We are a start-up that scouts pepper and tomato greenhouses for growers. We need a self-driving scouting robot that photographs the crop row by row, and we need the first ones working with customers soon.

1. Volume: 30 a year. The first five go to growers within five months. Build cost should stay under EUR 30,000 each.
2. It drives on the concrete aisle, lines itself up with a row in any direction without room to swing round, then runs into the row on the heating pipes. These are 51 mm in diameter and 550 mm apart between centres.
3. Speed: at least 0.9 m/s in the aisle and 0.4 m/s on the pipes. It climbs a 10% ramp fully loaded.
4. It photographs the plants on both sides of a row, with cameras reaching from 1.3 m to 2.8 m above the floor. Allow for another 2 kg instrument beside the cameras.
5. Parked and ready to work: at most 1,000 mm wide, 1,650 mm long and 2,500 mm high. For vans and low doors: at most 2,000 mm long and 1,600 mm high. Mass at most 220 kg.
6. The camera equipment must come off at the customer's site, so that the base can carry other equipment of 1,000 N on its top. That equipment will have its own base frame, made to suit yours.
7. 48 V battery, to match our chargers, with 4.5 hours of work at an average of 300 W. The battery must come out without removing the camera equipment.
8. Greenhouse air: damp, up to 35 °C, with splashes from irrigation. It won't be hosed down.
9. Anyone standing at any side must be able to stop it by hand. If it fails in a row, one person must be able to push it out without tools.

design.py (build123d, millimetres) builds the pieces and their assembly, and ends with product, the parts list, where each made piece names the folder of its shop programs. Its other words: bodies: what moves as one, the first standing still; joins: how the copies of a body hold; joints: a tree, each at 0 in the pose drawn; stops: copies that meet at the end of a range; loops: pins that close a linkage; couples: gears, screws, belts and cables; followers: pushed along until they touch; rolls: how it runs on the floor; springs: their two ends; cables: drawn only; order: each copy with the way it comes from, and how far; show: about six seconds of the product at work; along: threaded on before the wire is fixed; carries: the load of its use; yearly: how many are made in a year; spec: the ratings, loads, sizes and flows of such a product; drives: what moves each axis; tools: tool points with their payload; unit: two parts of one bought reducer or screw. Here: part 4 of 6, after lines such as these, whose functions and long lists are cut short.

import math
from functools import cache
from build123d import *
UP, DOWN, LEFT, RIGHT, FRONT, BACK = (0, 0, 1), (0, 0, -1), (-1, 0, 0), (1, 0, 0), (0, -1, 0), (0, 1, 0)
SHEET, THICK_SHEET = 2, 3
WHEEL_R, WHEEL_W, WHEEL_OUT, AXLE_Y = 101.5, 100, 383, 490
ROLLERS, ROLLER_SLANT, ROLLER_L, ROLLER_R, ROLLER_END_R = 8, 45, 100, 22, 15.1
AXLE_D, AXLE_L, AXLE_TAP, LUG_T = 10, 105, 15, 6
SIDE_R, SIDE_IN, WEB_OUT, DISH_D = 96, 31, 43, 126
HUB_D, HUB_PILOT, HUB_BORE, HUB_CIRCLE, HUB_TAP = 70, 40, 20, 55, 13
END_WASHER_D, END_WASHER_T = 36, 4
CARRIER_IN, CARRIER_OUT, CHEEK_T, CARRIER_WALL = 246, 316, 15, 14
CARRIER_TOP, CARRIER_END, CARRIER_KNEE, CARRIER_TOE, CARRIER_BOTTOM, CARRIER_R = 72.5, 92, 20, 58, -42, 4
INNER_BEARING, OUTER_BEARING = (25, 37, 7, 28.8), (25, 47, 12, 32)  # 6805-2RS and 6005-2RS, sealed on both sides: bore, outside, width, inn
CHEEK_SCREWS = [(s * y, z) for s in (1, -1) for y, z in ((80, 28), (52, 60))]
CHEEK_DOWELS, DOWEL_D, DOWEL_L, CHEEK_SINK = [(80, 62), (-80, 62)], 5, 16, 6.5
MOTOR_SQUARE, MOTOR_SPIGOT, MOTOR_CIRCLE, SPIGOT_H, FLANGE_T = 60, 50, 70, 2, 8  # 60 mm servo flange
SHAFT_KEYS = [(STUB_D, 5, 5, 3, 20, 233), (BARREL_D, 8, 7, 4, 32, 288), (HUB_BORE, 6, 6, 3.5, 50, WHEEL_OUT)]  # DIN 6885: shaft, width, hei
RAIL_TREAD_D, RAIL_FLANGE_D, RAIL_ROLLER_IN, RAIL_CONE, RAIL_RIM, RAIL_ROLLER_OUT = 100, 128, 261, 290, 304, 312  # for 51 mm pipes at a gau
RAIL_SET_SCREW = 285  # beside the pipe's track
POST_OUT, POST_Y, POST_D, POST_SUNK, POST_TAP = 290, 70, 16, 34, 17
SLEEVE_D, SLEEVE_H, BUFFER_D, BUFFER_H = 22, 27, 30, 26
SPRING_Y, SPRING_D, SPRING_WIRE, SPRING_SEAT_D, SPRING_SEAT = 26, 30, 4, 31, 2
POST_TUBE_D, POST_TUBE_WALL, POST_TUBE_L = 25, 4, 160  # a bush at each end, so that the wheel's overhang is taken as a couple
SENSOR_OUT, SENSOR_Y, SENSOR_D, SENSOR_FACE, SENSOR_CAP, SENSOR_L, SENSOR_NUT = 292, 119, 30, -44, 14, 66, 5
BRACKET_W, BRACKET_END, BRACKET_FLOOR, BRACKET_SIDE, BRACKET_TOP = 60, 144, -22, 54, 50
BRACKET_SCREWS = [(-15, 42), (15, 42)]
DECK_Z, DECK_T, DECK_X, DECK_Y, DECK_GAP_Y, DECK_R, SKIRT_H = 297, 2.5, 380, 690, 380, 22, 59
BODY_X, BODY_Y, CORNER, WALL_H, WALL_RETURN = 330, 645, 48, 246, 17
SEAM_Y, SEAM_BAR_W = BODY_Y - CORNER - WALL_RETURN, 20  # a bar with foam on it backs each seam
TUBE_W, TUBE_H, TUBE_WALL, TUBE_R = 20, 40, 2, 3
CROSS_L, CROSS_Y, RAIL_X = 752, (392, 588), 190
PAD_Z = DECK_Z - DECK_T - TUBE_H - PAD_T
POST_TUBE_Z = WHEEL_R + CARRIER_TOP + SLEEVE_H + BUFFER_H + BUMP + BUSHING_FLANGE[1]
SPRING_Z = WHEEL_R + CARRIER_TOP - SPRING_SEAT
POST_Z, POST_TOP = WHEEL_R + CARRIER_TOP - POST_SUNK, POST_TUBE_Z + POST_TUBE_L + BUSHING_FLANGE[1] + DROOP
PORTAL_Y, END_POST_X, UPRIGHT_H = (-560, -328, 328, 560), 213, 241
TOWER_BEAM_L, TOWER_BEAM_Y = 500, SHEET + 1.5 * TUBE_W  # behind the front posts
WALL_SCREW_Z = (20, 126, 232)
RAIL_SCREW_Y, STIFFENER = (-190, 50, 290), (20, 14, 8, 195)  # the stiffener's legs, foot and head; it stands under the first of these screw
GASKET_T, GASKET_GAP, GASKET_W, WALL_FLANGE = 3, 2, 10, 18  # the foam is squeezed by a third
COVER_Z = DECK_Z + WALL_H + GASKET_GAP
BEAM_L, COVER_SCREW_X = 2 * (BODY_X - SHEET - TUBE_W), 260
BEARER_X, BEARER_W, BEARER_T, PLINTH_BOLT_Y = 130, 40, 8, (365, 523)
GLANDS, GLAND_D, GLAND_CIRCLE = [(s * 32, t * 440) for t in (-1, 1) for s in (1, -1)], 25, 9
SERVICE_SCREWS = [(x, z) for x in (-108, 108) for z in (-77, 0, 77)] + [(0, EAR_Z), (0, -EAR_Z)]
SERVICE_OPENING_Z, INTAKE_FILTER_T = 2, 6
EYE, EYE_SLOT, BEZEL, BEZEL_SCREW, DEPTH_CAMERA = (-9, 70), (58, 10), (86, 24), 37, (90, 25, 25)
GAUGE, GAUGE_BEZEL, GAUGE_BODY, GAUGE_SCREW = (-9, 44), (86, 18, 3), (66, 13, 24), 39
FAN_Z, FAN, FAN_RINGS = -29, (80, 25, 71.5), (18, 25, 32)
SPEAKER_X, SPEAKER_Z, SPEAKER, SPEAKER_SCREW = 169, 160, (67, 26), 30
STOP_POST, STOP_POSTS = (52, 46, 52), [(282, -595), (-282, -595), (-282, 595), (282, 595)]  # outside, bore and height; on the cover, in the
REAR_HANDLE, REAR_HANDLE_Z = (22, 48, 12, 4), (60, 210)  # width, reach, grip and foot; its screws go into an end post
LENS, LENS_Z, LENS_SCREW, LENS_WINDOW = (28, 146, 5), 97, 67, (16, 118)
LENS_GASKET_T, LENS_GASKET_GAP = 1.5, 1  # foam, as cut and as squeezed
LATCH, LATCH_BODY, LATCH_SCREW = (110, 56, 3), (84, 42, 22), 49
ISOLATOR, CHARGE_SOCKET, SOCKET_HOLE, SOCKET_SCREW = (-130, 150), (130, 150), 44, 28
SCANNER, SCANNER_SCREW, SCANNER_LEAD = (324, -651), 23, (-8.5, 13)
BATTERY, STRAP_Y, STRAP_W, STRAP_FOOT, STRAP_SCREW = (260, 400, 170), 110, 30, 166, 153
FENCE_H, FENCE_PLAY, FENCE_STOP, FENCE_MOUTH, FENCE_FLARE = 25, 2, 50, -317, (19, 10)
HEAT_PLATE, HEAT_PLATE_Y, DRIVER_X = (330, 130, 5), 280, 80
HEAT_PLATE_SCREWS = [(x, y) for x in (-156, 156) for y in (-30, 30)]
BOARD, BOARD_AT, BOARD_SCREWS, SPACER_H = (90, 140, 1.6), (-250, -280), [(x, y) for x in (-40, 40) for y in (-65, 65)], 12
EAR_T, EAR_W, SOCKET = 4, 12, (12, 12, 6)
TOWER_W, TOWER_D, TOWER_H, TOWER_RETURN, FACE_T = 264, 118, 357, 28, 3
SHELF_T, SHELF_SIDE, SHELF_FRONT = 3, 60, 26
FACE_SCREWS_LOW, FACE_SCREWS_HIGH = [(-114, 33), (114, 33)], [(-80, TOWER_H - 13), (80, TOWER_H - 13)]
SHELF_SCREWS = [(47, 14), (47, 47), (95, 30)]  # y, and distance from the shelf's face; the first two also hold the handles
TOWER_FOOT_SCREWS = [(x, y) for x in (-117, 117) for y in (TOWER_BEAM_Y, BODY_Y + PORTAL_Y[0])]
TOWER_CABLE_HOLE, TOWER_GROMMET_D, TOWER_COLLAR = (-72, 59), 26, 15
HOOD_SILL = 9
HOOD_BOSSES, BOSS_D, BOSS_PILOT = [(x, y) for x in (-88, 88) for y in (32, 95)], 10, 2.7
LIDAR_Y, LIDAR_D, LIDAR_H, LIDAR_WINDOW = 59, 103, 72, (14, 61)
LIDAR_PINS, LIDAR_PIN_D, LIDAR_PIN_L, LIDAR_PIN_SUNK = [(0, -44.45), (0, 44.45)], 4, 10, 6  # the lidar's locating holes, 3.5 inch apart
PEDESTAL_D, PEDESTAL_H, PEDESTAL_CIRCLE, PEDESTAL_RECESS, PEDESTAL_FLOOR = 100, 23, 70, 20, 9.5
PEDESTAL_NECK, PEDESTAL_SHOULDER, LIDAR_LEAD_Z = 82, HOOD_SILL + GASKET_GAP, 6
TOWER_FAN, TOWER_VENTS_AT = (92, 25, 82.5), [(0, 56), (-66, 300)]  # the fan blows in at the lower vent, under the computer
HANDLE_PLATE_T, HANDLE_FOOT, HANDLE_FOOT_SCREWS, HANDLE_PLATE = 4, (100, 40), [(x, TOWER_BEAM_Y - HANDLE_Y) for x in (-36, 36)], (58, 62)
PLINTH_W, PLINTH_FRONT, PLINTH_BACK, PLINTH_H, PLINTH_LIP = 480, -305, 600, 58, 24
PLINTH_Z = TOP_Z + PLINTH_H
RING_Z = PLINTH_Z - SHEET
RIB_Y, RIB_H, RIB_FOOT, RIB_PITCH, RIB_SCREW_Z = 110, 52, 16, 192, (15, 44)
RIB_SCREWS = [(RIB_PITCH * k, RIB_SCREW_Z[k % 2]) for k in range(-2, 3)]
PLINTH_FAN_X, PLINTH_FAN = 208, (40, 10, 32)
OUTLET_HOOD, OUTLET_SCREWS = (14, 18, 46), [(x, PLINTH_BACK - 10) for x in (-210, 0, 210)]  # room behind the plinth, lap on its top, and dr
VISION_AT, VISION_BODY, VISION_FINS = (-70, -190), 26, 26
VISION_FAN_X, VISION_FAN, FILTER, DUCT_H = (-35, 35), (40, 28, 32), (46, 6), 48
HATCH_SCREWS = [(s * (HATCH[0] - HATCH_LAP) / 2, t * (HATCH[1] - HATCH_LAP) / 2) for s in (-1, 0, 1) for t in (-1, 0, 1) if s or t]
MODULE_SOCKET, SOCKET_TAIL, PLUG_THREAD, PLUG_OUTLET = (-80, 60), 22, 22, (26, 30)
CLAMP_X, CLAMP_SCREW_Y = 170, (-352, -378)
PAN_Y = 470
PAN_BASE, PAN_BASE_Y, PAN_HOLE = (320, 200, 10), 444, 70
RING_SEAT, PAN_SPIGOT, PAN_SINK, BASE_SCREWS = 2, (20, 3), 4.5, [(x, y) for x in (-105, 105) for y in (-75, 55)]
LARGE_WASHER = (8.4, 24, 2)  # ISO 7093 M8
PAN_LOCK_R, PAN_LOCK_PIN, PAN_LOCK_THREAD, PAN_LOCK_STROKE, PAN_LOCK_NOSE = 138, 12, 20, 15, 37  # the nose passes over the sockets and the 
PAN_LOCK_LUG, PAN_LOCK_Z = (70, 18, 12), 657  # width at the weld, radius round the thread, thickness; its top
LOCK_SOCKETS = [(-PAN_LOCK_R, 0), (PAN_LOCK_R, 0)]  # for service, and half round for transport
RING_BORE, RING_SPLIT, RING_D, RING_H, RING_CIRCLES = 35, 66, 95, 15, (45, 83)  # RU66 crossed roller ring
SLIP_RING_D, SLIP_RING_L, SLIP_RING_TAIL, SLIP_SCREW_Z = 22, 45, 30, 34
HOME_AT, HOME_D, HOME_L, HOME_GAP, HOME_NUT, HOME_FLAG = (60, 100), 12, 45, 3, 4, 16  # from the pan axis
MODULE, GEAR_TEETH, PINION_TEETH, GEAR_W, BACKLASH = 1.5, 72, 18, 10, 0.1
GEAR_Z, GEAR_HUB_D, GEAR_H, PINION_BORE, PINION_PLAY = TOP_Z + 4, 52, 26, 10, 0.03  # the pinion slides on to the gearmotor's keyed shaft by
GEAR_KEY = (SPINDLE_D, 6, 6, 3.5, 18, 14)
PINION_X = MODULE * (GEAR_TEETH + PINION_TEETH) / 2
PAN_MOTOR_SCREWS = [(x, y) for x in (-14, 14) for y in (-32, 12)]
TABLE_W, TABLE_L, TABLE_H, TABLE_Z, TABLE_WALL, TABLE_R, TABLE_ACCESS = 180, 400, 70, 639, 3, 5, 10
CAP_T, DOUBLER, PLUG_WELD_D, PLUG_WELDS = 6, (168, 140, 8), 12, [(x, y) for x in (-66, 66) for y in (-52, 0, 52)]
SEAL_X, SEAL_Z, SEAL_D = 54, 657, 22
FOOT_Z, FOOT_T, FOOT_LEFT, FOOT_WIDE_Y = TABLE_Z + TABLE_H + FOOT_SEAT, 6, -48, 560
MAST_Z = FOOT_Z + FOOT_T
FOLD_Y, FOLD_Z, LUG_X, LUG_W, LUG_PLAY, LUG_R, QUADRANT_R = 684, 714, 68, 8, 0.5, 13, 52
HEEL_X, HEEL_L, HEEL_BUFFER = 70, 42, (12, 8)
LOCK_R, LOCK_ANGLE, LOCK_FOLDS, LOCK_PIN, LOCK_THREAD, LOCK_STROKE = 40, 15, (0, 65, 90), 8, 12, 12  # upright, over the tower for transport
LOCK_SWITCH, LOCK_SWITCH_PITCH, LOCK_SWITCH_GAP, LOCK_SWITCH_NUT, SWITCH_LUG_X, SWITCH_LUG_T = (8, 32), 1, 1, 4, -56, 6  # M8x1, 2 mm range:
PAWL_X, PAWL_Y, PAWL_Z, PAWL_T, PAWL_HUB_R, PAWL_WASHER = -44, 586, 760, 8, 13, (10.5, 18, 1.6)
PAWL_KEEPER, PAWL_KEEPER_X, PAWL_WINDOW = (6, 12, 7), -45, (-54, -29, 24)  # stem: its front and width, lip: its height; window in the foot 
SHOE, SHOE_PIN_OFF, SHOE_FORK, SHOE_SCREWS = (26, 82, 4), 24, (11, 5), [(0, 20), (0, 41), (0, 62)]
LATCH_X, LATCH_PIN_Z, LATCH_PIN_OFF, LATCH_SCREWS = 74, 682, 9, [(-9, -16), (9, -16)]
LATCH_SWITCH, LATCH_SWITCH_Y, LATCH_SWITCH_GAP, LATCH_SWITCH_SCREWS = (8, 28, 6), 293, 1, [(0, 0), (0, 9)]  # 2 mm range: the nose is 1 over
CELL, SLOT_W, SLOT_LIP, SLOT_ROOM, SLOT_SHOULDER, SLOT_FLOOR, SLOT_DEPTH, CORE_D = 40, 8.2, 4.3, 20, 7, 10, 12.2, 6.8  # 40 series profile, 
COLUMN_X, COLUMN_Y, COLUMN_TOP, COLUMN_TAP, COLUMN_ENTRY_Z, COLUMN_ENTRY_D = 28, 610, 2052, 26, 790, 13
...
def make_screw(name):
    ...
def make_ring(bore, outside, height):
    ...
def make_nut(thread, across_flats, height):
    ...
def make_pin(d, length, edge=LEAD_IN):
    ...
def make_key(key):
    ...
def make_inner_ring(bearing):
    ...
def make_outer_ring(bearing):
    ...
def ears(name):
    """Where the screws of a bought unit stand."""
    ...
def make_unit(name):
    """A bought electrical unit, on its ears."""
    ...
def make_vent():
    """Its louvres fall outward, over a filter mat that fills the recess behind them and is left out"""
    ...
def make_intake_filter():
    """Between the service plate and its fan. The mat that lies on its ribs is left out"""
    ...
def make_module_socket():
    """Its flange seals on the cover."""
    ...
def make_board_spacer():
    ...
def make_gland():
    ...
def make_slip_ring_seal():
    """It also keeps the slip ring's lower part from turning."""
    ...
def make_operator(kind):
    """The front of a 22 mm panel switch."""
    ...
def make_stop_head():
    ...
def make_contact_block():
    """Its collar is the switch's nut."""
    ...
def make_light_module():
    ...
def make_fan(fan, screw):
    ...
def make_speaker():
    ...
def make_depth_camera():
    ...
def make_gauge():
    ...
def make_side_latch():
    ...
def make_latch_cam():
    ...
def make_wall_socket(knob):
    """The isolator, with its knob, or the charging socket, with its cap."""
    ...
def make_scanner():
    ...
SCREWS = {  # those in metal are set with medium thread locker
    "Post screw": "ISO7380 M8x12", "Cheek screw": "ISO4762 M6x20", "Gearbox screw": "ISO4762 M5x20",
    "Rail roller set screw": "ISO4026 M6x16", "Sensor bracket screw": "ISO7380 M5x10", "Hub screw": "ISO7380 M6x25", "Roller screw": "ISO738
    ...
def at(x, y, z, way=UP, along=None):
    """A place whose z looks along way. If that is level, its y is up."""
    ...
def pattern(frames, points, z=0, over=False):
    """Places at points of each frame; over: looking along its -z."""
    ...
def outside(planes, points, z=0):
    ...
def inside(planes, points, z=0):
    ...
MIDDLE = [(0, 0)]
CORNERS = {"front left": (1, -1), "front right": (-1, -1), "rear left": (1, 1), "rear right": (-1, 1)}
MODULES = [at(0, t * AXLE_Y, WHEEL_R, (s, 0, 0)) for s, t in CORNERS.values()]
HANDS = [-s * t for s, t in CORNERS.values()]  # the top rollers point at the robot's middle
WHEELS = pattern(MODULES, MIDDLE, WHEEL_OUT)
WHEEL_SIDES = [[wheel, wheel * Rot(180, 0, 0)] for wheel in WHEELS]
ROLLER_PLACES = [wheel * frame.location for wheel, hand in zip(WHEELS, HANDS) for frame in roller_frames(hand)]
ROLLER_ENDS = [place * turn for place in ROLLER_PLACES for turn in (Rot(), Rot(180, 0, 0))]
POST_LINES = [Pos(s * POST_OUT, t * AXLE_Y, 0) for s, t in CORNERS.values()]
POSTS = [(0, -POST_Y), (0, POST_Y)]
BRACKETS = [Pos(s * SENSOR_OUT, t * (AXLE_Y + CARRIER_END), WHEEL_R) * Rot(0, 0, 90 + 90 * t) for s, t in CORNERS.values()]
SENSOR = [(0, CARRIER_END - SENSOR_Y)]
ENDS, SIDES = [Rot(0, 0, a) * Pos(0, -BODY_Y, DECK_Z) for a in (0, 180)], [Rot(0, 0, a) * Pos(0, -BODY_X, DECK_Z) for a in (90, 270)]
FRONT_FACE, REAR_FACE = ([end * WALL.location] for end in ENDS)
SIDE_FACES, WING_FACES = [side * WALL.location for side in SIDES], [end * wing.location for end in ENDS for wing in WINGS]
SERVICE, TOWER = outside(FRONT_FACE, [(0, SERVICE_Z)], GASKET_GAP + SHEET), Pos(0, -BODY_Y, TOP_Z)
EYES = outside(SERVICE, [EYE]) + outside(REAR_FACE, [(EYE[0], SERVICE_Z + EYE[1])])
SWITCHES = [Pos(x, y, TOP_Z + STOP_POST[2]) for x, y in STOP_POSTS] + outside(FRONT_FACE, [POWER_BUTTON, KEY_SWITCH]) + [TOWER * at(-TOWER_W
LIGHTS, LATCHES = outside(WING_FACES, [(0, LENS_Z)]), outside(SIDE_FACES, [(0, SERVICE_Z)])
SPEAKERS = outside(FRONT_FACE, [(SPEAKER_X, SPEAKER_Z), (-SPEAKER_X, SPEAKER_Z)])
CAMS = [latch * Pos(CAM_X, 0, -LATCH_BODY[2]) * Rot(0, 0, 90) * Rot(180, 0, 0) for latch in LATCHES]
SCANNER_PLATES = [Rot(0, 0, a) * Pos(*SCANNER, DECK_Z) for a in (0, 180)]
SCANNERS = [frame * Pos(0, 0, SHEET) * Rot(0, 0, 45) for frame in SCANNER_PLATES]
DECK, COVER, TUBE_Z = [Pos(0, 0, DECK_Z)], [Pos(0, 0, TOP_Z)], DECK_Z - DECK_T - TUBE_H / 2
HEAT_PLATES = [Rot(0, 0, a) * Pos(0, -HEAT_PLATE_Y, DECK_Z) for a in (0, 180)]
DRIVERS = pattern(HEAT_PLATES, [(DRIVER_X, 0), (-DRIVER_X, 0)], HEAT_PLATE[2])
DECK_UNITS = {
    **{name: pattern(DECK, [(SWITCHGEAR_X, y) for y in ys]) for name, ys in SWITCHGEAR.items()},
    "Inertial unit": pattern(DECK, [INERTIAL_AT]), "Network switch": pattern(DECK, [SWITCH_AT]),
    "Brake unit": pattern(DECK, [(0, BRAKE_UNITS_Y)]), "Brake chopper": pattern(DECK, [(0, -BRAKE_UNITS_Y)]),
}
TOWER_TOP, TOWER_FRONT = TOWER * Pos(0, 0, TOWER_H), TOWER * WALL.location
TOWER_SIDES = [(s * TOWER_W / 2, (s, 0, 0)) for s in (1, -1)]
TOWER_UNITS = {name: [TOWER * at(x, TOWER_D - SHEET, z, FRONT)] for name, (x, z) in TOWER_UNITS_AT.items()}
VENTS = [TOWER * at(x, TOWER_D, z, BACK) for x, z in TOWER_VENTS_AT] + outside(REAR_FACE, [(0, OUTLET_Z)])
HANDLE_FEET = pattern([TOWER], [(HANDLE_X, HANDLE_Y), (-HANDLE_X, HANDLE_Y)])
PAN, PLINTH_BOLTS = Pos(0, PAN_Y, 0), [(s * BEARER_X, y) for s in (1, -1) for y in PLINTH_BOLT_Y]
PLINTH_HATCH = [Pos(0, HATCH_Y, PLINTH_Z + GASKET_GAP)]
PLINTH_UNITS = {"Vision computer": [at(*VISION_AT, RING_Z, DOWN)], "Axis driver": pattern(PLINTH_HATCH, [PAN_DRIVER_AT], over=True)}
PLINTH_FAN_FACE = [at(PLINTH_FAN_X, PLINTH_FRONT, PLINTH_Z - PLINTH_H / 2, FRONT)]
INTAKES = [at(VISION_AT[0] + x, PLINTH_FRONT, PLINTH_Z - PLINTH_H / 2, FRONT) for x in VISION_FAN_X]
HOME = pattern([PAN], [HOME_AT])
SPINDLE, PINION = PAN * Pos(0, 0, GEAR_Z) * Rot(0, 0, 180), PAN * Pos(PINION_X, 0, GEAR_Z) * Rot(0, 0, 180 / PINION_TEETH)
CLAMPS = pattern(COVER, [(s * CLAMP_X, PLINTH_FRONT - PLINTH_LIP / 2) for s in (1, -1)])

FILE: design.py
FOLD_LATCH = [at(LATCH_X, TABLE_FRONT, LATCH_PIN_Z, FRONT)]
LATCH_SWITCH_FOOT = [Pos(LATCH_X, LATCH_SWITCH_Y, MAST_Z)]
FOLD_LOCK = at(-LUG_X - 2 * LUG_W - LUG_PLAY, FOLD_Y + LOCK_HOLES[0][0], FOLD_Z + LOCK_HOLES[0][1], LEFT)
TRANSPORT_HOLE = (FOLD_Y + LOCK_HOLES[1][0], FOLD_Z + LOCK_HOLES[1][1])
LOCK_SWITCH_FACE = at(FOLD_LOCK.position.X + LUG_W + LOCK_STROKE + LOCK_SWITCH_GAP, *TRANSPORT_HOLE, LEFT)
PAN_LOCK, PAWL = PAN * Pos(-PAN_LOCK_R, 0, PAN_LOCK_Z), at(PAWL_X - PAWL_T / 2, PAWL_Y, PAWL_Z, RIGHT)
STRUT = facing(STRUT_ENDS[0], STRUT_ENDS[1] - STRUT_ENDS[0], RIGHT).location
SHOES = [at(end.X, end.Y - SHOE_PIN_OFF, end.Z, BACK, along) for end, along in zip(STRUT_ENDS, (LEFT, RIGHT))]  # each has its screws toward the gas spring, where the thrust lifts it
COLUMN_LEFT, COLUMN_RIGHT, FRONT_SLOT = COLUMN_X - CELL / 2, COLUMN_X + CELL / 2, COLUMN_Y - CELL / 2
BRACE_WAY = (0, math.cos(math.radians(BRACE_ANGLE)), math.sin(math.radians(BRACE_ANGLE)))
LIFT_MOTOR, DRIVE_PULLEY = at(BELT_X, MOTOR_PLATE_Y - MOTOR_PLATE[2], PULLEY_Z[0], FRONT), at(BELT_X, BELT_Y, PULLEY_Z[0], FRONT)
BOX = Pos(BOX_X[0], sum(BOX_Y) / 2, MAST_Z)
LIFT_DRIVER = [BOX * at(SHEET, 0, BOX_DRIVER_Z, RIGHT)]
LIMITS = [at(COLUMN_LEFT, FRONT_SLOT, GRIP_Z + z, LEFT) for z in (-LIMIT_OFF, LIFT + LIMIT_OFF)]
LIFT_STOPS = [at(COLUMN_LEFT, FRONT_SLOT, GRIP_Z + z, LEFT) for z in (-(GRIP_H + LIFT_STOP_D) / 2, LIFT + (GRIP_H + LIFT_STOP_D) / 2)]
HEAD_SLOTS, KEEPER_SLOT = [at(COLUMN_X, COLUMN_FRONT, z, FRONT) for z in HEAD_SCREW_Z], [at(COLUMN_RIGHT, FRONT_SLOT, KEEPER_Z, RIGHT)]
SIDE_SLOTS, BLOCK_FACES = [at(COLUMN_RIGHT, FRONT_SLOT, z, RIGHT) for z in SLOT_SCREW_Z], [at(COLUMN_RIGHT, STAGE_Y, z, RIGHT) for z in BLOCK_Z]
KEEPER_FACE = [at(BELT_X, KEEPER_Y, KEEPER_Z, FRONT)]
CHAIN_ENDS = [at(x, COLUMN_BACK, z, BACK) for x, z in zip((STAGE_X, COLUMN_X), CHAIN_Z)]
GUIDE_SLOTS = [at(STAGE_X + CELL / 2, STAGE_Y, z, RIGHT) for z in GUIDE_SCREW_Z]
ARMS = [at(STAGE_X, STAGE_FRONT, z, FRONT) for z in (*(z for _, z in LAMP_PLACES), SIDE_ARM_Z, TOP_CAMERA[1])]
JUNCTION_FACE = [at(STAGE_X, STAGE_Y + CELL / 2, JUNCTION_Z, BACK)]
ARM_SLOTS, CHAIN_SLOTS = (pattern(frames, [(0, -ARM_SCREW), (0, ARM_SCREW)]) for frames in (ARMS, CHAIN_ENDS))
FITTING_SLOTS = pattern([at(STAGE_X, STAGE_FRONT, GRIP_Z, FRONT)], [(0, -ARM_SCREW), (0, ARM_SCREW)]) + pattern(JUNCTION_FACE, [(0, -JUNCTION_SCREW), (0, JUNCTION_SCREW)]) + CHAIN_SLOTS[:2]
LAMPS = [at(x, STAGE_FRONT - ARM_T, z, FRONT) for x, z in LAMP_PLACES]
STEREOS = [at(x, STAGE_FRONT - ARM_T, z, FRONT) * Rot(0, 0, a) for (x, z), a in ((SIDE_CAMERA, 90), (TOP_CAMERA, 0))]

PLACES = {
    # frame
    "Cross tube": [at(-CROSS_L / 2, t * y, TUBE_Z, RIGHT) for t in (-1, 1) for y in CROSS_Y],
    "Long rail": [at(s * RAIL_X, CROSS_Y[0] - TUBE_W / 2, TUBE_Z, FRONT) for s in (1, -1)],
    "Short rail": [at(s * RAIL_X, t * (CROSS_Y[0] + TUBE_W / 2), TUBE_Z, (0, t, 0)) for s, t in CORNERS.values()],
    "Spring pad": pattern(POST_LINES, MIDDLE, PAD_Z, True),
    "Deck plate": DECK,
    "Deck skirt": [Rot(0, 0, a) * Pos(0, -DECK_Y, DECK_Z - DECK_T) for a in (0, 180)],
    "Upright": pattern(SIDES, [(y, SHEET + TUBE_W / 2) for y in PORTAL_Y]) + pattern(ENDS, [(s * END_POST_X, SHEET + TUBE_W / 2) for s in (1, -1)]),
    "Portal beam": [at(-BEAM_L / 2, y, COVER_Z - TUBE_H / 2, RIGHT) for y in PORTAL_Y],

    "Side rail": [at(s * (BODY_X - SHEET - TUBE_W / 2), s * (PORTAL_Y[2] - TUBE_W / 2), DECK_Z + UPRIGHT_H - TUBE_H / 2, (0, -s, 0)) for s in (1, -1)],
    "Tower beam": [at(-TOWER_BEAM_L / 2, TOWER_BEAM_Y - BODY_Y, COVER_Z - TUBE_W / 2, RIGHT)],
    **dict.fromkeys(("Seam bar", "Seam strip"), [at(s * (BODY_X - SHEET - GASKET_GAP), t * SEAM_Y, DECK_Z + GASKET_T, (s, 0, 0)) for s, t in CORNERS.values()]),
    "Mast bearer": [Pos(s * BEARER_X, PAN_BASE_Y, COVER_Z) for s in (1, -1)],
    "Battery guide": [Pos(0, 0, DECK_Z + FENCE_H / 2) * Rot(a, 0, 0) for a in (0, 180)],
    "Guide tube": pattern(POST_LINES, POSTS, POST_TUBE_Z),
    "Bushing": [end for foot in pattern(POST_LINES, POSTS, POST_TUBE_Z) for end in (foot * Rot(0, 180, 0), foot * Pos(0, 0, POST_TUBE_L))],
    "Spring": pattern(POST_LINES[:2], [(0, -SPRING_Y), (0, SPRING_Y)], SPRING_Z),
    "Rear spring": pattern(POST_LINES[2:], [(0, -SPRING_Y), (0, SPRING_Y)], SPRING_Z),
    # wheel modules
    "Carrier": pattern(MODULES, MIDDLE, CARRIER_IN),
    "Cheek": pattern(MODULES, MIDDLE, CARRIER_OUT),
    "Cheek dowel": pattern(MODULES, CHEEK_DOWELS, CARRIER_OUT - DOWEL_L / 2),
    "Cheek screw": pattern(MODULES, CHEEK_SCREWS, CARRIER_OUT + CHEEK_T - CHEEK_SINK),
    **dict.fromkeys(("Inner bearing race", "Inner bearing"), pattern(MODULES, MIDDLE, CARRIER_IN + CARRIER_WALL - INNER_BEARING[2])),
    **dict.fromkeys(("Outer bearing race", "Outer bearing"), pattern(MODULES, MIDDLE, CARRIER_OUT)),
    **dict.fromkeys(("Wheel shaft", "Gearbox key", "Rail roller key", "Hub key", "Wheel motor", "Motor rotor", "Gearbox adapter", "Gearbox", "Gearbox output"), MODULES),
    "Gearbox screw": pattern(MODULES, on_circle(MOTOR_CIRCLE, 4, 45), CARRIER_IN - FLANGE_T, True),
    "Rail roller": pattern(MODULES, MIDDLE, RAIL_ROLLER_IN),
    "Rail roller set screw": [m * at(keyway_top(SHAFT_KEYS[1]) - 0.3 + 16, 0, RAIL_SET_SCREW, RIGHT) for m in MODULES],
    "Guide post": pattern(POST_LINES, POSTS, POST_Z),
    "Buffer sleeve": pattern(POST_LINES, POSTS, WHEEL_R + CARRIER_TOP),
    "Buffer": pattern(POST_LINES, POSTS, WHEEL_R + CARRIER_TOP + SLEEVE_H),
    "Post washer": pattern(POST_LINES, POSTS, POST_TOP),
    "Post screw": pattern(POST_LINES, POSTS, POST_TOP + LARGE_WASHER[2]),
    "Sensor bracket": BRACKETS,
    "Sensor bracket screw": pattern([b * WALL.location for b in BRACKETS], BRACKET_SCREWS, SHEET),
    **dict.fromkeys(("Rail sensor", "Rail sensor face"), pattern(BRACKETS, SENSOR, SENSOR_FACE)),
    "Sensor nut": [p for b in BRACKETS for p in pattern([b], SENSOR, BRACKET_FLOOR + SHEET) + pattern([b], SENSOR, BRACKET_FLOOR, True)],
    # wheels
    "Wheel hub": WHEELS,
    "Left side plate": [p for sides, hand in zip(WHEEL_SIDES, HANDS) for p in sides if hand > 0],
    "Right side plate": [p for sides, hand in zip(WHEEL_SIDES, HANDS) for p in sides if hand < 0],
    "Hub screw": pattern(sum(WHEEL_SIDES, []), on_circle(HUB_CIRCLE, 4, 45), WEB_OUT),
    **dict.fromkeys(("Roller core", "Roller tread", "Roller axle"), ROLLER_PLACES),
    "Roller bearing": pattern(ROLLER_ENDS, MIDDLE, ROLLER_L / 2),
    "Roller screw": pattern(ROLLER_ENDS, MIDDLE, AXLE_L / 2 + LUG_T),
    "Wheel washer": pattern(WHEELS, MIDDLE, WEB_OUT),
    "Wheel screw": pattern(WHEELS, MIDDLE, WEB_OUT + END_WASHER_T),
    # electrics on the deck
    "Battery": DECK,
    "Battery strap": pattern(DECK, [(0, -STRAP_Y), (0, STRAP_Y)]),
    "Strap screw": pattern(DECK, [(s * STRAP_SCREW, t * STRAP_Y) for s, t in CORNERS.values()], SHEET),
    "Heat plate": HEAT_PLATES,
    "Heat plate screw": pattern(HEAT_PLATES, HEAT_PLATE_SCREWS, HEAT_PLATE[2]),
    "Wheel driver": DRIVERS,
    "Driver screw": pattern(DRIVERS, ears("Wheel driver"), EAR_T),
    **DECK_UNITS,
    "Deck unit screw": [p for name, frames in DECK_UNITS.items() for p in pattern(frames, ears(name), EAR_T)],
    "Board spacer": pattern(pattern(DECK, [BOARD_AT]), BOARD_SCREWS),
    "Controller board": pattern(DECK, [BOARD_AT], SPACER_H),
    "Board screw": pattern(pattern(DECK, [BOARD_AT]), BOARD_SCREWS, SPACER_H + BOARD[2]),
    "Gland": pattern(DECK, GLANDS, -DECK_T, True),
    "Gland nut": pattern(DECK, GLANDS),
    "Scanner plate": SCANNER_PLATES,
    "Scanner": SCANNERS,
    "Scanner screw": pattern(SCANNERS, [(-SCANNER_SCREW, 0), (SCANNER_SCREW, 0)], 4),
    # walls and cover
    **dict.fromkeys(("End sill", "Side sill"), [Rot(0, 0, a) * DECK[0] for a in (0, 180)]),
    "Front wall": ENDS[:1],
    "Rear wall": ENDS[1:],
    "Side wall": SIDES,
    "Wall screw": outside(FRONT_FACE + REAR_FACE, [(s * END_POST_X, z) for s in (1, -1) for z in WALL_SCREW_Z[::2]]) + outside(SIDE_FACES, SIDE_SCREWS),
    "Rail screw": outside(SIDE_FACES, RAIL_SCREWS),
    "Wall stiffener": pattern(SIDES, [(RAIL_SCREW_Y[0], SHEET)]),
    "Stiffener screw": outside(SIDE_FACES, STIFFENER_SCREWS),
    "Service plate": SERVICE,
    "Service gasket": outside(SERVICE, MIDDLE, -SHEET),
    "Service screw": outside(SERVICE, SERVICE_SCREWS),
    "Camera bezel": EYES,
    "Depth camera": inside(EYES, MIDDLE),
    "Camera screw": outside(EYES, [(-BEZEL_SCREW, 0), (BEZEL_SCREW, 0)], SHEET),
    "Gauge": outside(SERVICE, [GAUGE]),
    "Gauge screw": outside(outside(SERVICE, [GAUGE]), [(-GAUGE_SCREW, 0), (GAUGE_SCREW, 0)], GAUGE_BEZEL[2]),
    "Intake filter": inside(SERVICE, [(0, FAN_Z)]),
    "Fan": inside(SERVICE, [(0, FAN_Z)], INTAKE_FILTER_T),
    "Rear vent": VENTS[2:],
    "Fan screw": outside(outside(SERVICE, [(0, FAN_Z)]), square(FAN[2] / 2)),
    "Speaker": inside(SPEAKERS, MIDDLE),
    "Speaker screw": outside(SPEAKERS, square(SPEAKER_SCREW)),
    **dict.fromkeys(("Stop button", "Stop button head"), SWITCHES[:4]),
    "Power button": SWITCHES[4:5],
    "Key switch": SWITCHES[5:6],
    "Stop post": pattern(COVER, STOP_POSTS),
    "Rear handle": outside(REAR_FACE, [(END_POST_X, sum(REAR_HANDLE_Z) / 2)]),
    "Rear handle screw": outside(REAR_FACE, [(END_POST_X, z) for z in REAR_HANDLE_Z], REAR_HANDLE[3]),
    "Release button": SWITCHES[6:],
    "Contact block": inside(SWITCHES, MIDDLE),
    **dict.fromkeys(("Light lens", "Lens gasket"), outside(LIGHTS, MIDDLE, LENS_GASKET_GAP)),
    "Light module": inside(LIGHTS, MIDDLE),
    "Light screw": outside(LIGHTS, [(0, -LENS_SCREW), (0, LENS_SCREW)], LENS_GASKET_GAP + LENS[2]),
    "Isolator": outside(REAR_FACE, [ISOLATOR]),
    "Charging socket": outside(REAR_FACE, [CHARGE_SOCKET]),
    "Socket screw": outside(outside(REAR_FACE, [ISOLATOR, CHARGE_SOCKET]), square(SOCKET_SCREW), 4),
    "Side latch": LATCHES,
    "Side latch screw": outside(LATCHES, [(-LATCH_SCREW, 0), (LATCH_SCREW, 0)], LATCH[2]),
    "Latch cam": CAMS,
    "Cam screw": pattern(CAMS, MIDDLE, 3),
    "Cover gasket": pattern(COVER, MIDDLE, -THICK_SHEET),
    "Top cover": COVER,
    "Cover screw": pattern(COVER, [(s * COVER_SCREW_X, y) for s in (1, -1) for y in PORTAL_Y]),
    "Slip ring seal": pattern(COVER, [(0, PAN_Y)]),
    **dict.fromkeys(("Module socket", "Module plug"), pattern(COVER, [MODULE_SOCKET])),
    "Socket nut": pattern(COVER, [MODULE_SOCKET], -THICK_SHEET, True),
    "Grommet": [TOWER_TOP * Pos(-TOWER_CABLE_HOLE[0], LIDAR_Y, 0)],
    "Lidar grommet": [TOWER_TOP * Pos(-TOWER_CABLE_HOLE[0], LIDAR_Y, HOOD_SILL)],
    "Tower grommet": pattern([TOWER], [TOWER_CABLE_HOLE]),
    "Small grommet": outside(WING_FACES[::2], [SCANNER_LEAD]) + [at(BOX_X[0], *LIMIT_LEAD, LEFT)],
    # tower
    "Tower shelf": [TOWER, TOWER_TOP * Rot(0, 180, 0)],
    "Tower foot screw": pattern([TOWER], TOWER_FOOT_SCREWS, SHELF_T),
    "Tower shell": [TOWER],
    "Tower screw": [TOWER * at(x, y, z, way) for x, way in TOWER_SIDES for y, z in SHELF_SCREWS + [(SHELF_SCREWS[2][0], TOWER_H - SHELF_SCREWS[2][1])]],
    **TOWER_UNITS,
    "Tower unit screw": [p for name, frames in TOWER_UNITS.items() for p in inside(frames, ears(name))],
    "Tower vent": VENTS[:2],
    "Tower fan": inside(VENTS[:1], MIDDLE),
    "Vent screw": pattern(VENTS, square(TOWER_FAN[2] / 2), EAR_T),
    "Tower face": [TOWER_FRONT],
    "Face screw": pattern([TOWER_FRONT], FACE_SCREWS_LOW + FACE_SCREWS_HIGH),
    "Hood": [TOWER_TOP],
    "Hood screw": pattern([TOWER_TOP], HOOD_BOSSES, -SHELF_T, True),
    "Lidar pedestal": pattern([TOWER_TOP], [(0, LIDAR_Y)]),
    "Pedestal gasket": pattern([TOWER_TOP], [(0, LIDAR_Y)], PEDESTAL_SHOULDER - GASKET_T),
    "Pedestal screw": pattern([TOWER_TOP * Pos(0, LIDAR_Y, 0)], on_circle(PEDESTAL_CIRCLE, 4, 45), -SHELF_T, True),
    "Lidar pin": pattern([TOWER_TOP * Pos(0, LIDAR_Y, 0)], LIDAR_PINS, PEDESTAL_H - LIDAR_PIN_SUNK),
    "Lidar": pattern([TOWER_TOP], [(0, LIDAR_Y)], PEDESTAL_H),
    "Lidar window": pattern([TOWER_TOP], [(0, LIDAR_Y)], PEDESTAL_H + LIDAR_WINDOW[0]),
    "Lidar screw": pattern([TOWER_TOP], [(0, LIDAR_Y)], PEDESTAL_H - PEDESTAL_FLOOR, True),
    "Handle": [foot * Pos(0, 0, HANDLE_PLATE_T) * Rot(0, 0, a) for foot, a in zip(HANDLE_FEET, (0, 180))],
    "Handle foot": HANDLE_FEET,
    "Handle plate": [TOWER_TOP * at(x, 0, 0, RIGHT) for x in (TOWER_W / 2, -TOWER_W / 2 - HANDLE_PLATE_T)],
    "Handle screw": [TOWER_TOP * at(x, y, -drop, way) * Pos(0, 0, HANDLE_PLATE_T) for x, way in TOWER_SIDES for y, drop in SHELF_SCREWS[:2]],
    "Handle foot screw": pattern(HANDLE_FEET, HANDLE_FOOT_SCREWS, HANDLE_PLATE_T),
    # plinth and pan drive
    "Plinth": [PAN * Pos(0, 0, PLINTH_Z)],
    "Plinth rib": [Pos(0, RIB_Y, PLINTH_Z) * Rot(0, 0, a) * Pos(PLINTH_W / 2 - SHEET, 0, 0) for a in (0, 180)],
    "Rib screw": [at(s * PLINTH_W / 2, RIB_Y + y, PLINTH_Z - z, (s, 0, 0)) for s in (1, -1) for y, z in RIB_SCREWS],
    **dict.fromkeys(("Plinth hatch", "Hatch gasket"), PLINTH_HATCH),
    "Hatch screw": pattern(PLINTH_HATCH, HATCH_SCREWS, SHEET),
    "Fan duct": [Pos(VISION_AT[0], PLINTH_FRONT + SHEET, PLINTH_Z - PLINTH_H / 2)],
    "Vision fan": inside(INTAKES, MIDDLE, SHEET),
    "Fan filter": INTAKES + PLINTH_FAN_FACE,
    "Vision fan screw": outside(INTAKES, square(VISION_FAN[2] / 2), FILTER[1]),
    "Home sensor": pattern(HOME, MIDDLE, TABLE_Z - CAP_T - HOME_GAP),
    "Home nut": pattern(HOME, MIDDLE, PLINTH_Z) + pattern(HOME, MIDDLE, RING_Z, True),
    "Home flag": pattern(HOME, MIDDLE, TABLE_Z),
    "Base screw": pattern([PAN], BASE_SCREWS, PLINTH_Z),
    "V-ring": [PAN * Pos(0, 0, PLINTH_Z)],
    "Vision computer": PLINTH_UNITS["Vision computer"],
    "Axis driver": PLINTH_UNITS["Axis driver"] + LIFT_DRIVER,
    "Plinth unit screw": [p for name, frames in PLINTH_UNITS.items() for p in inside(frames, ears(name))],
    "Plinth fan": inside(PLINTH_FAN_FACE, MIDDLE),
    "Plinth fan screw": outside(PLINTH_FAN_FACE, square(PLINTH_FAN[2] / 2), FILTER[1]),
    "Outlet hood": [PAN * Pos(0, 0, PLINTH_Z)],
    "Outlet screw": pattern(COVER, OUTLET_SCREWS, PLINTH_H + SHEET),
    "Plinth washer": pattern(COVER, PLINTH_BOLTS, PLINTH_H),
    "Plinth bolt": pattern(COVER, PLINTH_BOLTS, PLINTH_H + LARGE_WASHER[2]),
    **dict.fromkeys(("Toggle clamp", "Clamp handle"), CLAMPS),
    "Clamp screw": pattern(COVER, [(s * CLAMP_X + x, y) for s in (1, -1) for x in (-12, 12) for y in CLAMP_SCREW_Y], 2.5),
    "Pan base": [PAN * Pos(0, 0, RING_Z)],
    **dict.fromkeys(("Pan bearing", "Pan bearing race"), [PAN * Pos(0, 0, RING_Z - RING_SEAT)]),
    "Pillar": pattern(COVER, PLINTH_BOLTS),
    "Lock socket": pattern([PAN], LOCK_SOCKETS, RING_Z),
    "Ring screw": pattern([PAN], on_circle(RING_CIRCLES[1], 8), RING_Z - RING_SEAT + RING_H - 4.5),
    **dict.fromkeys(("Pan spindle", "Pan gear", "Pan gear key", "Slip ring", "Slip ring rotor"), [SPINDLE]),
    "Slip ring set screw": [SPINDLE * at(SLIP_RING_D / 2 - 0.02 + 6, 0, SLIP_SCREW_Z, RIGHT)],
    "Gear set screw": [SPINDLE * at(keyway_top(GEAR_KEY) - 0.3 + 6, 0, (GEAR_W + GEAR_H) / 2, RIGHT)],
    "Pan motor": [PAN * Pos(PINION_X, 0, RING_Z - PAN_BASE[2])],
    "Pan motor screw": pattern([PAN * Pos(PINION_X, 0, 0)], PAN_MOTOR_SCREWS, RING_Z - PAN_SINK),
    **dict.fromkeys(("Pan motor shaft", "Pan pinion"), [PINION]),
    "Turntable": [at(0, PAN_Y, TABLE_Z + TABLE_H / 2, FRONT)],
    "Front cap": [at(0, TABLE_FRONT, TABLE_Z + TABLE_H / 2, FRONT)],
    "Rear cap": [at(0, TABLE_BACK, TABLE_Z + TABLE_H / 2, BACK)],
    "Cable seal": [at(SEAL_X, TABLE_BACK, SEAL_Z, BACK)],
    "Heel buffer": [at(s * HEEL_X, TABLE_BACK, FOLD_Z - HEEL_L, BACK) for s in (1, -1)],
    "Table doubler": [PAN * Pos(0, 0, TABLE_Z + TABLE_WALL)],
    "Table lug": [at(LUG_X + LUG_W + LUG_PLAY, FOLD_Y, FOLD_Z, RIGHT)],
    "Lock lug": [at(-LUG_X - 2 * LUG_W - LUG_PLAY, FOLD_Y, FOLD_Z, RIGHT)],
    **dict.fromkeys(("Fold lock", "Fold lock pin"), [FOLD_LOCK]),
    **dict.fromkeys(("Pan lock lug", "Pan lock", "Pan lock pin"), [PAN_LOCK]),
    "Pawl keeper": [PAWL * Pos(0, 0, PAWL_KEEPER_X - PAWL_X)],
    "Turntable screw": pattern([PAN], on_circle(RING_CIRCLES[0], 8), TABLE_Z + TABLE_WALL + DOUBLER[2]),
    **dict.fromkeys(("Fold latch", "Fold latch lever", "Fold latch hook"), FOLD_LATCH),
    "Latch screw": pattern(FOLD_LATCH, LATCH_SCREWS, 2),
    "Fold pin": [at(s * (LUG_X + LUG_W), FOLD_Y, FOLD_Z, (s, 0, 0)) for s in (1, -1)],
    **dict.fromkeys(("Gas spring", "Gas spring rod"), [STRUT]),
    "Strut shoe": SHOES,
    "Shoe screw": pattern(SHOES, SHOE_SCREWS, SHOE[2]),
    "Shoe nut": pattern(SHOES[1:], SHOE_SCREWS),
    "Strut pin": [at(end.X - way[0] * SHOE_FORK[0] / 2, end.Y, end.Z, way) for end, way in zip(STRUT_ENDS, (RIGHT, LEFT))],
    # mast
    "Foot plate": [PAN * Pos(0, 0, MAST_Z)],
    "Foot lug": [at(x, FOLD_Y, FOLD_Z, RIGHT) for x in (LUG_X, -LUG_X - LUG_W)],
    "Latch switch": LATCH_SWITCH_FOOT,
    "Latch switch screw": pattern(LATCH_SWITCH_FOOT, LATCH_SWITCH_SCREWS, LATCH_SWITCH[2]),
    "Latch keeper": [at(LATCH_X, TABLE_FRONT, MAST_Z, FRONT)],
    "Switch lug": [at(SWITCH_LUG_X, FOLD_Y, FOLD_Z, RIGHT)],
    "Lock switch": [LOCK_SWITCH_FACE],
    "Lock switch nut": [at(SWITCH_LUG_X + SWITCH_LUG_T, *TRANSPORT_HOLE, RIGHT)],
    "Pawl lug": [at(PAWL_LUG_X, PAWL_Y, PAWL_Z, RIGHT)],
    **dict.fromkeys(("Pawl washer", "Pawl pin"), [at(PAWL_LUG_X, PAWL_Y, PAWL_Z, LEFT)]),
    "Fold pawl": [PAWL * Rot(0, 0, -PAWL_SWING)],
    "Brace lug": [at(COLUMN_RIGHT - BRACE_LUG_T, *BRACE_FOOT, RIGHT)],
    "Motor plate": [at(BELT_X, MOTOR_PLATE_Y, PULLEY_Z[0], FRONT)],
    "Nip guard": [at(BELT_X, MOTOR_PLATE_Y, PULLEY_Z[0], BACK), at(BELT_X, COLUMN_FRONT - HEAD_T, PULLEY_Z[1], FRONT, LEFT)],
    **dict.fromkeys(("Box back", "Box cover"), [BOX]),
    "Box screw": [at(BOX_X[0] + BOX_FLANGE - 9, y, MAST_Z + z, way) for y, way in zip(BOX_Y, (FRONT, BACK)) for z in BOX_SCREW_Z],
    "Lift driver screw": inside(LIFT_DRIVER, ears("Axis driver")),
    "Lift motor": [LIFT_MOTOR],
    "Lift motor screw": pattern([LIFT_MOTOR], LIFT_MOTOR_SCREWS, -MOTOR_PLATE[2], True),
    **dict.fromkeys(("Lift motor shaft", "Drive pulley", "Lift belt"), [DRIVE_PULLEY]),
    "Column": [Pos(COLUMN_X, COLUMN_Y, MAST_Z)],
    "Column screw": [at(COLUMN_X, COLUMN_Y + y, FOOT_Z, DOWN) for y in profile_cores(2)],
    "Column cap": [Pos(COLUMN_X, COLUMN_Y, COLUMN_TOP)],
    "Column nut": LIFT_STOPS[:1] + LIMITS + LIFT_STOPS[1:] + HEAD_SLOTS + KEEPER_SLOT + SIDE_SLOTS + CHAIN_SLOTS[2:],
    "Slot screw": SIDE_SLOTS,
    "Column grommet": [at(COLUMN_RIGHT, COLUMN_Y, COLUMN_ENTRY_Z, RIGHT)],
    "Chain bracket": CHAIN_ENDS,
    "Chain screw": pattern(CHAIN_SLOTS[2:], MIDDLE, FITTING_T),
    "Brace": [at(COLUMN_RIGHT + BRACE_W / 2, *BRACE_FOOT, BRACE_WAY, RIGHT) * Pos(0, 0, -BRACE_OVER)],
    "Brace screw": [at(COLUMN_RIGHT + BRACE_W, *BRACE_FOOT, RIGHT)],
    "Brace nut": [at(COLUMN_RIGHT, *BRACE_HEAD, RIGHT)],
    "Clamp lever": [at(COLUMN_RIGHT + BRACE_W, *BRACE_HEAD, RIGHT, DOWN)],
    "Head plate": [at(BELT_X, COLUMN_FRONT, PULLEY_Z[1], FRONT)],
    "Head screw": pattern(HEAD_SLOTS, MIDDLE, HEAD_T),
    "Tension tab": [Pos(COLUMN_X, FRONT_SLOT, TENSION_Z)],
    "Thrust pad": [Pos(COLUMN_X, FRONT_SLOT, COLUMN_TOP)],
    "Tension screw": [Pos(COLUMN_X, FRONT_SLOT, COLUMN_TOP + THRUST_PAD[1] + TENSION_SCREW_L)],
    "Tension nut": [Pos(COLUMN_X, FRONT_SLOT, TENSION_Z + TENSION_TAB[2])],
    "Idler": [at(BELT_X, BELT_Y, PULLEY_Z[1], FRONT)],
    "Idler sleeve": [at(BELT_X, COLUMN_FRONT - HEAD_T, PULLEY_Z[1], FRONT)],
    "Idler screw": [at(BELT_X, COLUMN_FRONT - HEAD_T - IDLER_L, PULLEY_Z[1], FRONT)],
    "Idler nut": [at(BELT_X, COLUMN_FRONT, PULLEY_Z[1], BACK)],
    "Belt keeper": [Pos(COLUMN_RIGHT, COLUMN_FRONT, KEEPER_Z)],
    "Keeper screw": pattern(KEEPER_SLOT, MIDDLE, THICK_SHEET),

    "Belt guide": pattern(KEEPER_FACE, MIDDLE, -THICK_SHEET),
    "Belt guide screw": pattern(KEEPER_FACE, BELT_GUIDE_SCREWS),
    "Limit switch": LIMITS,
    "Limit switch screw": pattern(LIMITS, MIDDLE, FITTING_T),
    "Lift stop": LIFT_STOPS,
    "Lift stop screw": pattern(LIFT_STOPS, MIDDLE, LIFT_STOP_H),
    "Guide block": [at(STAGE_X + CELL / 2, STAGE_Y, z, RIGHT) for z in BLOCK_Z],
    "Block plate": BLOCK_FACES,
    "Block screw": pattern(BLOCK_FACES, square(BLOCK_SCREW), BLOCK_PLATE[1]),
    # stage
    "Stage": [Pos(STAGE_X, STAGE_Y, STAGE_BOTTOM)],
    "Stage cap": [Pos(STAGE_X, STAGE_Y, STAGE_TOP)],
    "Guide rail": [at(STAGE_X + CELL / 2, STAGE_Y, GUIDE_BOTTOM, RIGHT)],
    "Guide nut": GUIDE_SLOTS,
    "Guide screw": pattern(GUIDE_SLOTS, MIDDLE, 5.5),
    "Stage nut": ARM_SLOTS + FITTING_SLOTS,
    "Arm screw": pattern(ARM_SLOTS, MIDDLE, ARM_T) + pattern(FITTING_SLOTS, MIDDLE, FITTING_T),
    "Belt grip": [Pos(STAGE_X, STAGE_FRONT, GRIP_Z)],
    "Grip plate": [at(BELT_BACK, BELT_Y, GRIP_Z, RIGHT)],
    "Grip screw": pattern([at(BELT_BACK - FITTING_T, BELT_Y, GRIP_Z, LEFT)], GRIP_SCREWS),
    "Lamp arm": ARMS[:3],
    "Side camera arm": ARMS[3:4],
    "Top camera arm": ARMS[4:],
    **dict.fromkeys(("Lamp", "Lamp lens"), LAMPS),
    "Stereo camera": STEREOS,
    "Lamp screw": pattern(LAMPS, [(0, -LAMP_SCREW), (0, LAMP_SCREW)], -ARM_T, True) + pattern(STEREOS, [(-STEREO_SCREW, 0), (STEREO_SCREW, 0)], -ARM_T, True),
    "Stage junction": JUNCTION_FACE,
}

ALL = slice(None)
RIVETED = [  # the piece that holds the nuts, their screws and which of them, and how much a screw passes before its nut
    ("Deck plate", "Strap screw", ALL, SHEET), ("Deck plate", "Heat plate screw", ALL, HEAT_PLATE[2]), ("Deck plate", "Deck unit screw", ALL, EAR_T),
    ("Upright", "Wall screw", ALL, SHEET), ("Upright", "Rear handle screw", ALL, SHEET + REAR_HANDLE[3]), ("Portal beam", "Cover screw", ALL, THICK_SHEET), ("Portal beam", "Tower foot screw", slice(1, None, 2), SHELF_T + THICK_SHEET),
    ("Tower beam", "Tower foot screw", slice(0, None, 2), SHELF_T + THICK_SHEET), ("Tower beam", "Handle foot screw", ALL, HANDLE_PLATE_T + THICK_SHEET),
    ("Front wall", "Service screw", ALL, SHEET + GASKET_GAP), ("Rear wall", "Socket screw", ALL, 4), ("Side wall", "Side latch screw", ALL, LATCH[2]),
    ("Service plate", "Gauge screw", ALL, GAUGE_BEZEL[2]), ("Top cover", "Clamp screw", ALL, 2.5),
    ("Tower shelf", "Tower screw", ALL, SHEET), ("Tower shelf", "Handle screw", ALL, SHEET + HANDLE_PLATE_T), ("Tower shelf", "Face screw", slice(2, None), FACE_T),
    ("Tower shell", "Face screw", slice(2), FACE_T), ("Plinth rib", "Rib screw", ALL, SHEET), ("Box back", "Box screw", ALL, SHEET),
    ("Side rail", "Rail screw", ALL, SHEET), ("Wall stiffener", "Stiffener screw", ALL, SHEET), ("Plinth", "Hatch screw", ALL, SHEET + GASKET_GAP), ("Plinth", "Outlet screw", ALL, SHEET),
    ("Tower shell", "Vent screw", slice(4, 8), EAR_T), ("Rear wall", "Vent screw", slice(8, None), EAR_T),
]
NUT_HOSTS = {}  # each rivet nut's copy, and the copy that it sits in
for host, screw, which, passed in RIVETED:
    nut = f"Rivet nut M{screw_size(SCREWS[screw])[1]:.0f}"
    for head in PLACES[screw][which]:
        PLACES.setdefault(nut, []).append(head * Pos(0, 0, -passed))
        distances = [(frame.position - head.position).length for frame in PLACES[host]]
        NUT_HOSTS[f"{nut}-{len(PLACES[nut])}"] = f"{host}-{distances.index(min(distances)) + 1}"


def spots(*names):
    """Where the copies of these pieces stand in plan."""
    return [(round(p.position.X, 2), round(p.position.Y, 2)) for name in names for p in PLACES[name]]


def each(name, piece=None):
    piece = piece or make_screw(SCREWS[name])
    return [place * piece for place in PLACES[name]]


if __name__ == "__main__":
    assembly = Compound(children=[
        *each("Cross tube", make_cross_tube()),  # Cross tube
        *each("Long rail", make_long_rail()),  # Long rail
        *each("Short rail", make_short_rail()),  # Short rail
        *each("Spring pad", make_spring_pad()),  # Spring pad
        *each("Deck plate", make_deck_plate()),  # Deck plate
        *each("Deck skirt", make_deck_skirt()),  # Deck skirt
        *each("Upright", make_upright()),  # Upright
        *each("Portal beam", make_portal_beam()),  # Portal beam
        *each("Side rail", make_side_rail()),  # Side rail
        *each("Tower beam", make_tower_beam()),  # Tower beam
        *each("Seam bar", make_seam_bar()),  # Seam bar
        *each("Seam strip", make_seam_strip()),  # Seam strip
        *each("Mast bearer", make_mast_bearer()),  # Mast bearer
        *each("Battery guide", make_battery_guide()),  # Battery guide
        *each("Guide tube", make_guide_tube()),  # Guide tube
        *each("Bushing", make_bushing()),  # Bushing
        *each("Spring", make_spring()),  # Spring
        *each("Rear spring", make_rear_spring()),  # Rear spring
        *each("Carrier", make_carrier()),  # Carrier
        *each("Cheek", make_cheek()),  # Cheek
        *each("Cheek dowel", make_pin(DOWEL_D, DOWEL_L)),  # Cheek dowel
        *each("Cheek screw"),  # Cheek screw
        *each("Inner bearing race", make_inner_ring(INNER_BEARING)),  # Inner bearing race
        *each("Inner bearing", make_outer_ring(INNER_BEARING)),  # Inner bearing
        *each("Outer bearing race", make_inner_ring(OUTER_BEARING)),  # Outer bearing race
        *each("Outer bearing", make_outer_ring(OUTER_BEARING)),  # Outer bearing
        *each("Wheel shaft", make_wheel_shaft()),  # Wheel shaft
        *each("Gearbox key", make_key(SHAFT_KEYS[0])),  # Gearbox key
        *each("Rail roller key", make_key(SHAFT_KEYS[1])),  # Rail roller key
        *each("Hub key", make_key(SHAFT_KEYS[2])),  # Hub key
        *each("Wheel motor", make_wheel_motor()),  # Wheel motor
        *each("Motor rotor", make_motor_rotor()),  # Motor rotor
        *each("Gearbox adapter", make_gearbox_adapter()),  # Gearbox adapter
        *each("Gearbox", make_gearbox()),  # Gearbox
        *each("Gearbox output", make_gearbox_output()),  # Gearbox output
        *each("Gearbox screw"),  # Gearbox screw
        *each("Rail roller", make_rail_roller()),  # Rail roller
        *each("Rail roller set screw"),  # Rail roller set screw
        *each("Guide post", make_guide_post()),  # Guide post
        *each("Buffer sleeve", make_buffer_sleeve()),  # Buffer sleeve
        *each("Buffer", make_ring(POST_D - 0.4, BUFFER_D, BUFFER_H)),  # Buffer
        *each("Post washer", make_ring(*LARGE_WASHER)),  # Post washer
        *each("Post screw"),  # Post screw
        *each("Sensor bracket", make_sensor_bracket()),  # Sensor bracket
        *each("Sensor bracket screw"),  # Sensor bracket screw
        *each("Rail sensor", make_rail_sensor()),  # Rail sensor
        *each("Rail sensor face", make_pin(SENSOR_D - 1.6, SENSOR_CAP, 1.5)),  # Rail sensor face
        *each("Sensor nut", make_nut(SENSOR_D, 36, SENSOR_NUT)),  # Sensor nut
        *each("Wheel hub", make_wheel_hub()),  # Wheel hub
        *each("Left side plate", make_left_side_plate()),  # Left side plate
        *each("Right side plate", make_right_side_plate()),  # Right side plate
        *each("Hub screw"),  # Hub screw
        *each("Roller core", make_roller_core()),  # Roller core
        *each("Roller tread", make_roller_tread()),  # Roller tread
        *each("Roller axle", make_roller_axle()),  # Roller axle
        *each("Roller bearing", make_roller_bearing()),  # Roller bearing
        *each("Roller screw"),  # Roller screw
        *each("Wheel washer", make_wheel_washer()),  # Wheel washer
        *each("Wheel screw"),  # Wheel screw
        *each("Battery", make_unit("Battery")),  # Battery
        *each("Battery strap", make_battery_strap()),  # Battery strap
        *each("Strap screw"),  # Strap screw
        *each("Heat plate", make_heat_plate()),  # Heat plate
        *each("Heat plate screw"),  # Heat plate screw
        *each("Wheel driver", make_unit("Wheel driver")),  # Wheel driver
        *each("Driver screw"),  # Driver screw
        *each("Main fuse", make_unit("Main fuse")),  # Main fuse
        *each("Contactor", make_unit("Contactor")),  # Contactor
        *each("Terminal block", make_unit("Terminal block")),  # Terminal block
        *each("Safety relay", make_unit("Safety relay")),  # Safety relay
        *each("Converter 24 V", make_unit("Converter 24 V")),  # Converter 24 V
        *each("Converter 12 V", make_unit("Converter 12 V")),  # Converter 12 V
        *each("Fuse block", make_unit("Fuse block")),  # Fuse block
        *each("Brake unit", make_unit("Brake unit")),  # Brake unit
        *each("Brake chopper", make_unit("Brake chopper")),  # Brake chopper
        *each("Inertial unit", make_unit("Inertial unit")),  # Inertial unit
        *each("Network switch", make_unit("Network switch")),  # Network switch
        *each("Deck unit screw"),  # Deck unit screw
        *each("Board spacer", make_board_spacer()),  # Board spacer
        *each("Controller board", make_controller_board()),  # Controller board
        *each("Board screw"),  # Board screw
        *each("Gland", make_gland()),  # Gland
        *each("Gland nut", make_nut(GLAND_D, 30, 6)),  # Gland nut
        *each("Scanner plate", make_scanner_plate()),  # Scanner plate
        *each("Scanner", make_scanner()),  # Scanner
        *each("Scanner screw"),  # Scanner screw
        *each("End sill", make_end_sill()),  # End sill
        *each("Side sill", make_side_sill()),  # Side sill
        *each("Front wall", make_front_wall()),  # Front wall
        *each("Rear wall", make_rear_wall()),  # Rear wall
        *each("Side wall", make_side_wall()),  # Side wall
        *each("Wall screw"),  # Wall screw
        *each("Rail screw"),  # Rail screw
        *each("Wall stiffener", make_wall_stiffener()),  # Wall stiffener
        *each("Stiffener screw"),  # Stiffener screw
        *each("Service plate", make_service_plate()),  # Service plate
        *each("Service gasket", make_service_gasket()),  # Service gasket
        *each("Service screw"),  # Service screw
        *each("Camera bezel", make_camera_bezel()),  # Camera bezel
        *each("Depth camera", make_depth_camera()),  # Depth camera
        *each("Camera screw"),  # Camera screw
        *each("Gauge", make_gauge()),  # Gauge
        *each("Gauge screw"),  # Gauge screw
        *each("Intake filter", make_intake_filter()),  # Intake filter
        *each("Fan", make_fan(FAN, 4)),  # Fan
        *each("Fan screw"),  # Fan screw
        *each("Rear vent", make_vent()),  # Rear vent
        *each("Speaker", make_speaker()),  # Speaker
        *each("Speaker screw"),  # Speaker screw
        *each("Stop button", make_operator("stop")),  # Stop button
        *each("Stop button head", make_stop_head()),  # Stop button head
        *each("Stop post", make_stop_post()),  # Stop post
        *each("Rear handle", make_rear_handle()),  # Rear handle
        *each("Rear handle screw"),  # Rear handle screw
        *each("Power button", make_operator("power")),  # Power button
        *each("Key switch", make_operator("key")),  # Key switch
        *each("Release button", make_operator("power")),  # Release button
        *each("Contact block", make_contact_block()),  # Contact block
        *each("Light lens", make_light_lens()),  # Light lens
        *each("Lens gasket", make_lens_gasket()),  # Lens gasket
        *each("Light module", make_light_module()),  # Light module
        *each("Light screw"),  # Light screw
        *each("Isolator", make_wall_socket(True)),  # Isolator
        *each("Charging socket", make_wall_socket(False)),  # Charging socket
        *each("Socket screw"),  # Socket screw
        *each("Side latch", make_side_latch()),  # Side latch
        *each("Side latch screw"),  # Side latch screw
        *each("Latch cam", make_latch_cam()),  # Latch cam
        *each("Cam screw"),  # Cam screw
        *each("Cover gasket", make_cover_gasket()),  # Cover gasket
        *each("Top cover", make_top_cover()),  # Top cover
        *each("Cover screw"),  # Cover screw
        *each("Slip ring seal", make_slip_ring_seal()),  # Slip ring seal
        *each("Module socket", make_module_socket()),  # Module socket
        *each("Socket nut", make_nut(GLAND_D, 30, 6)),  # Socket nut
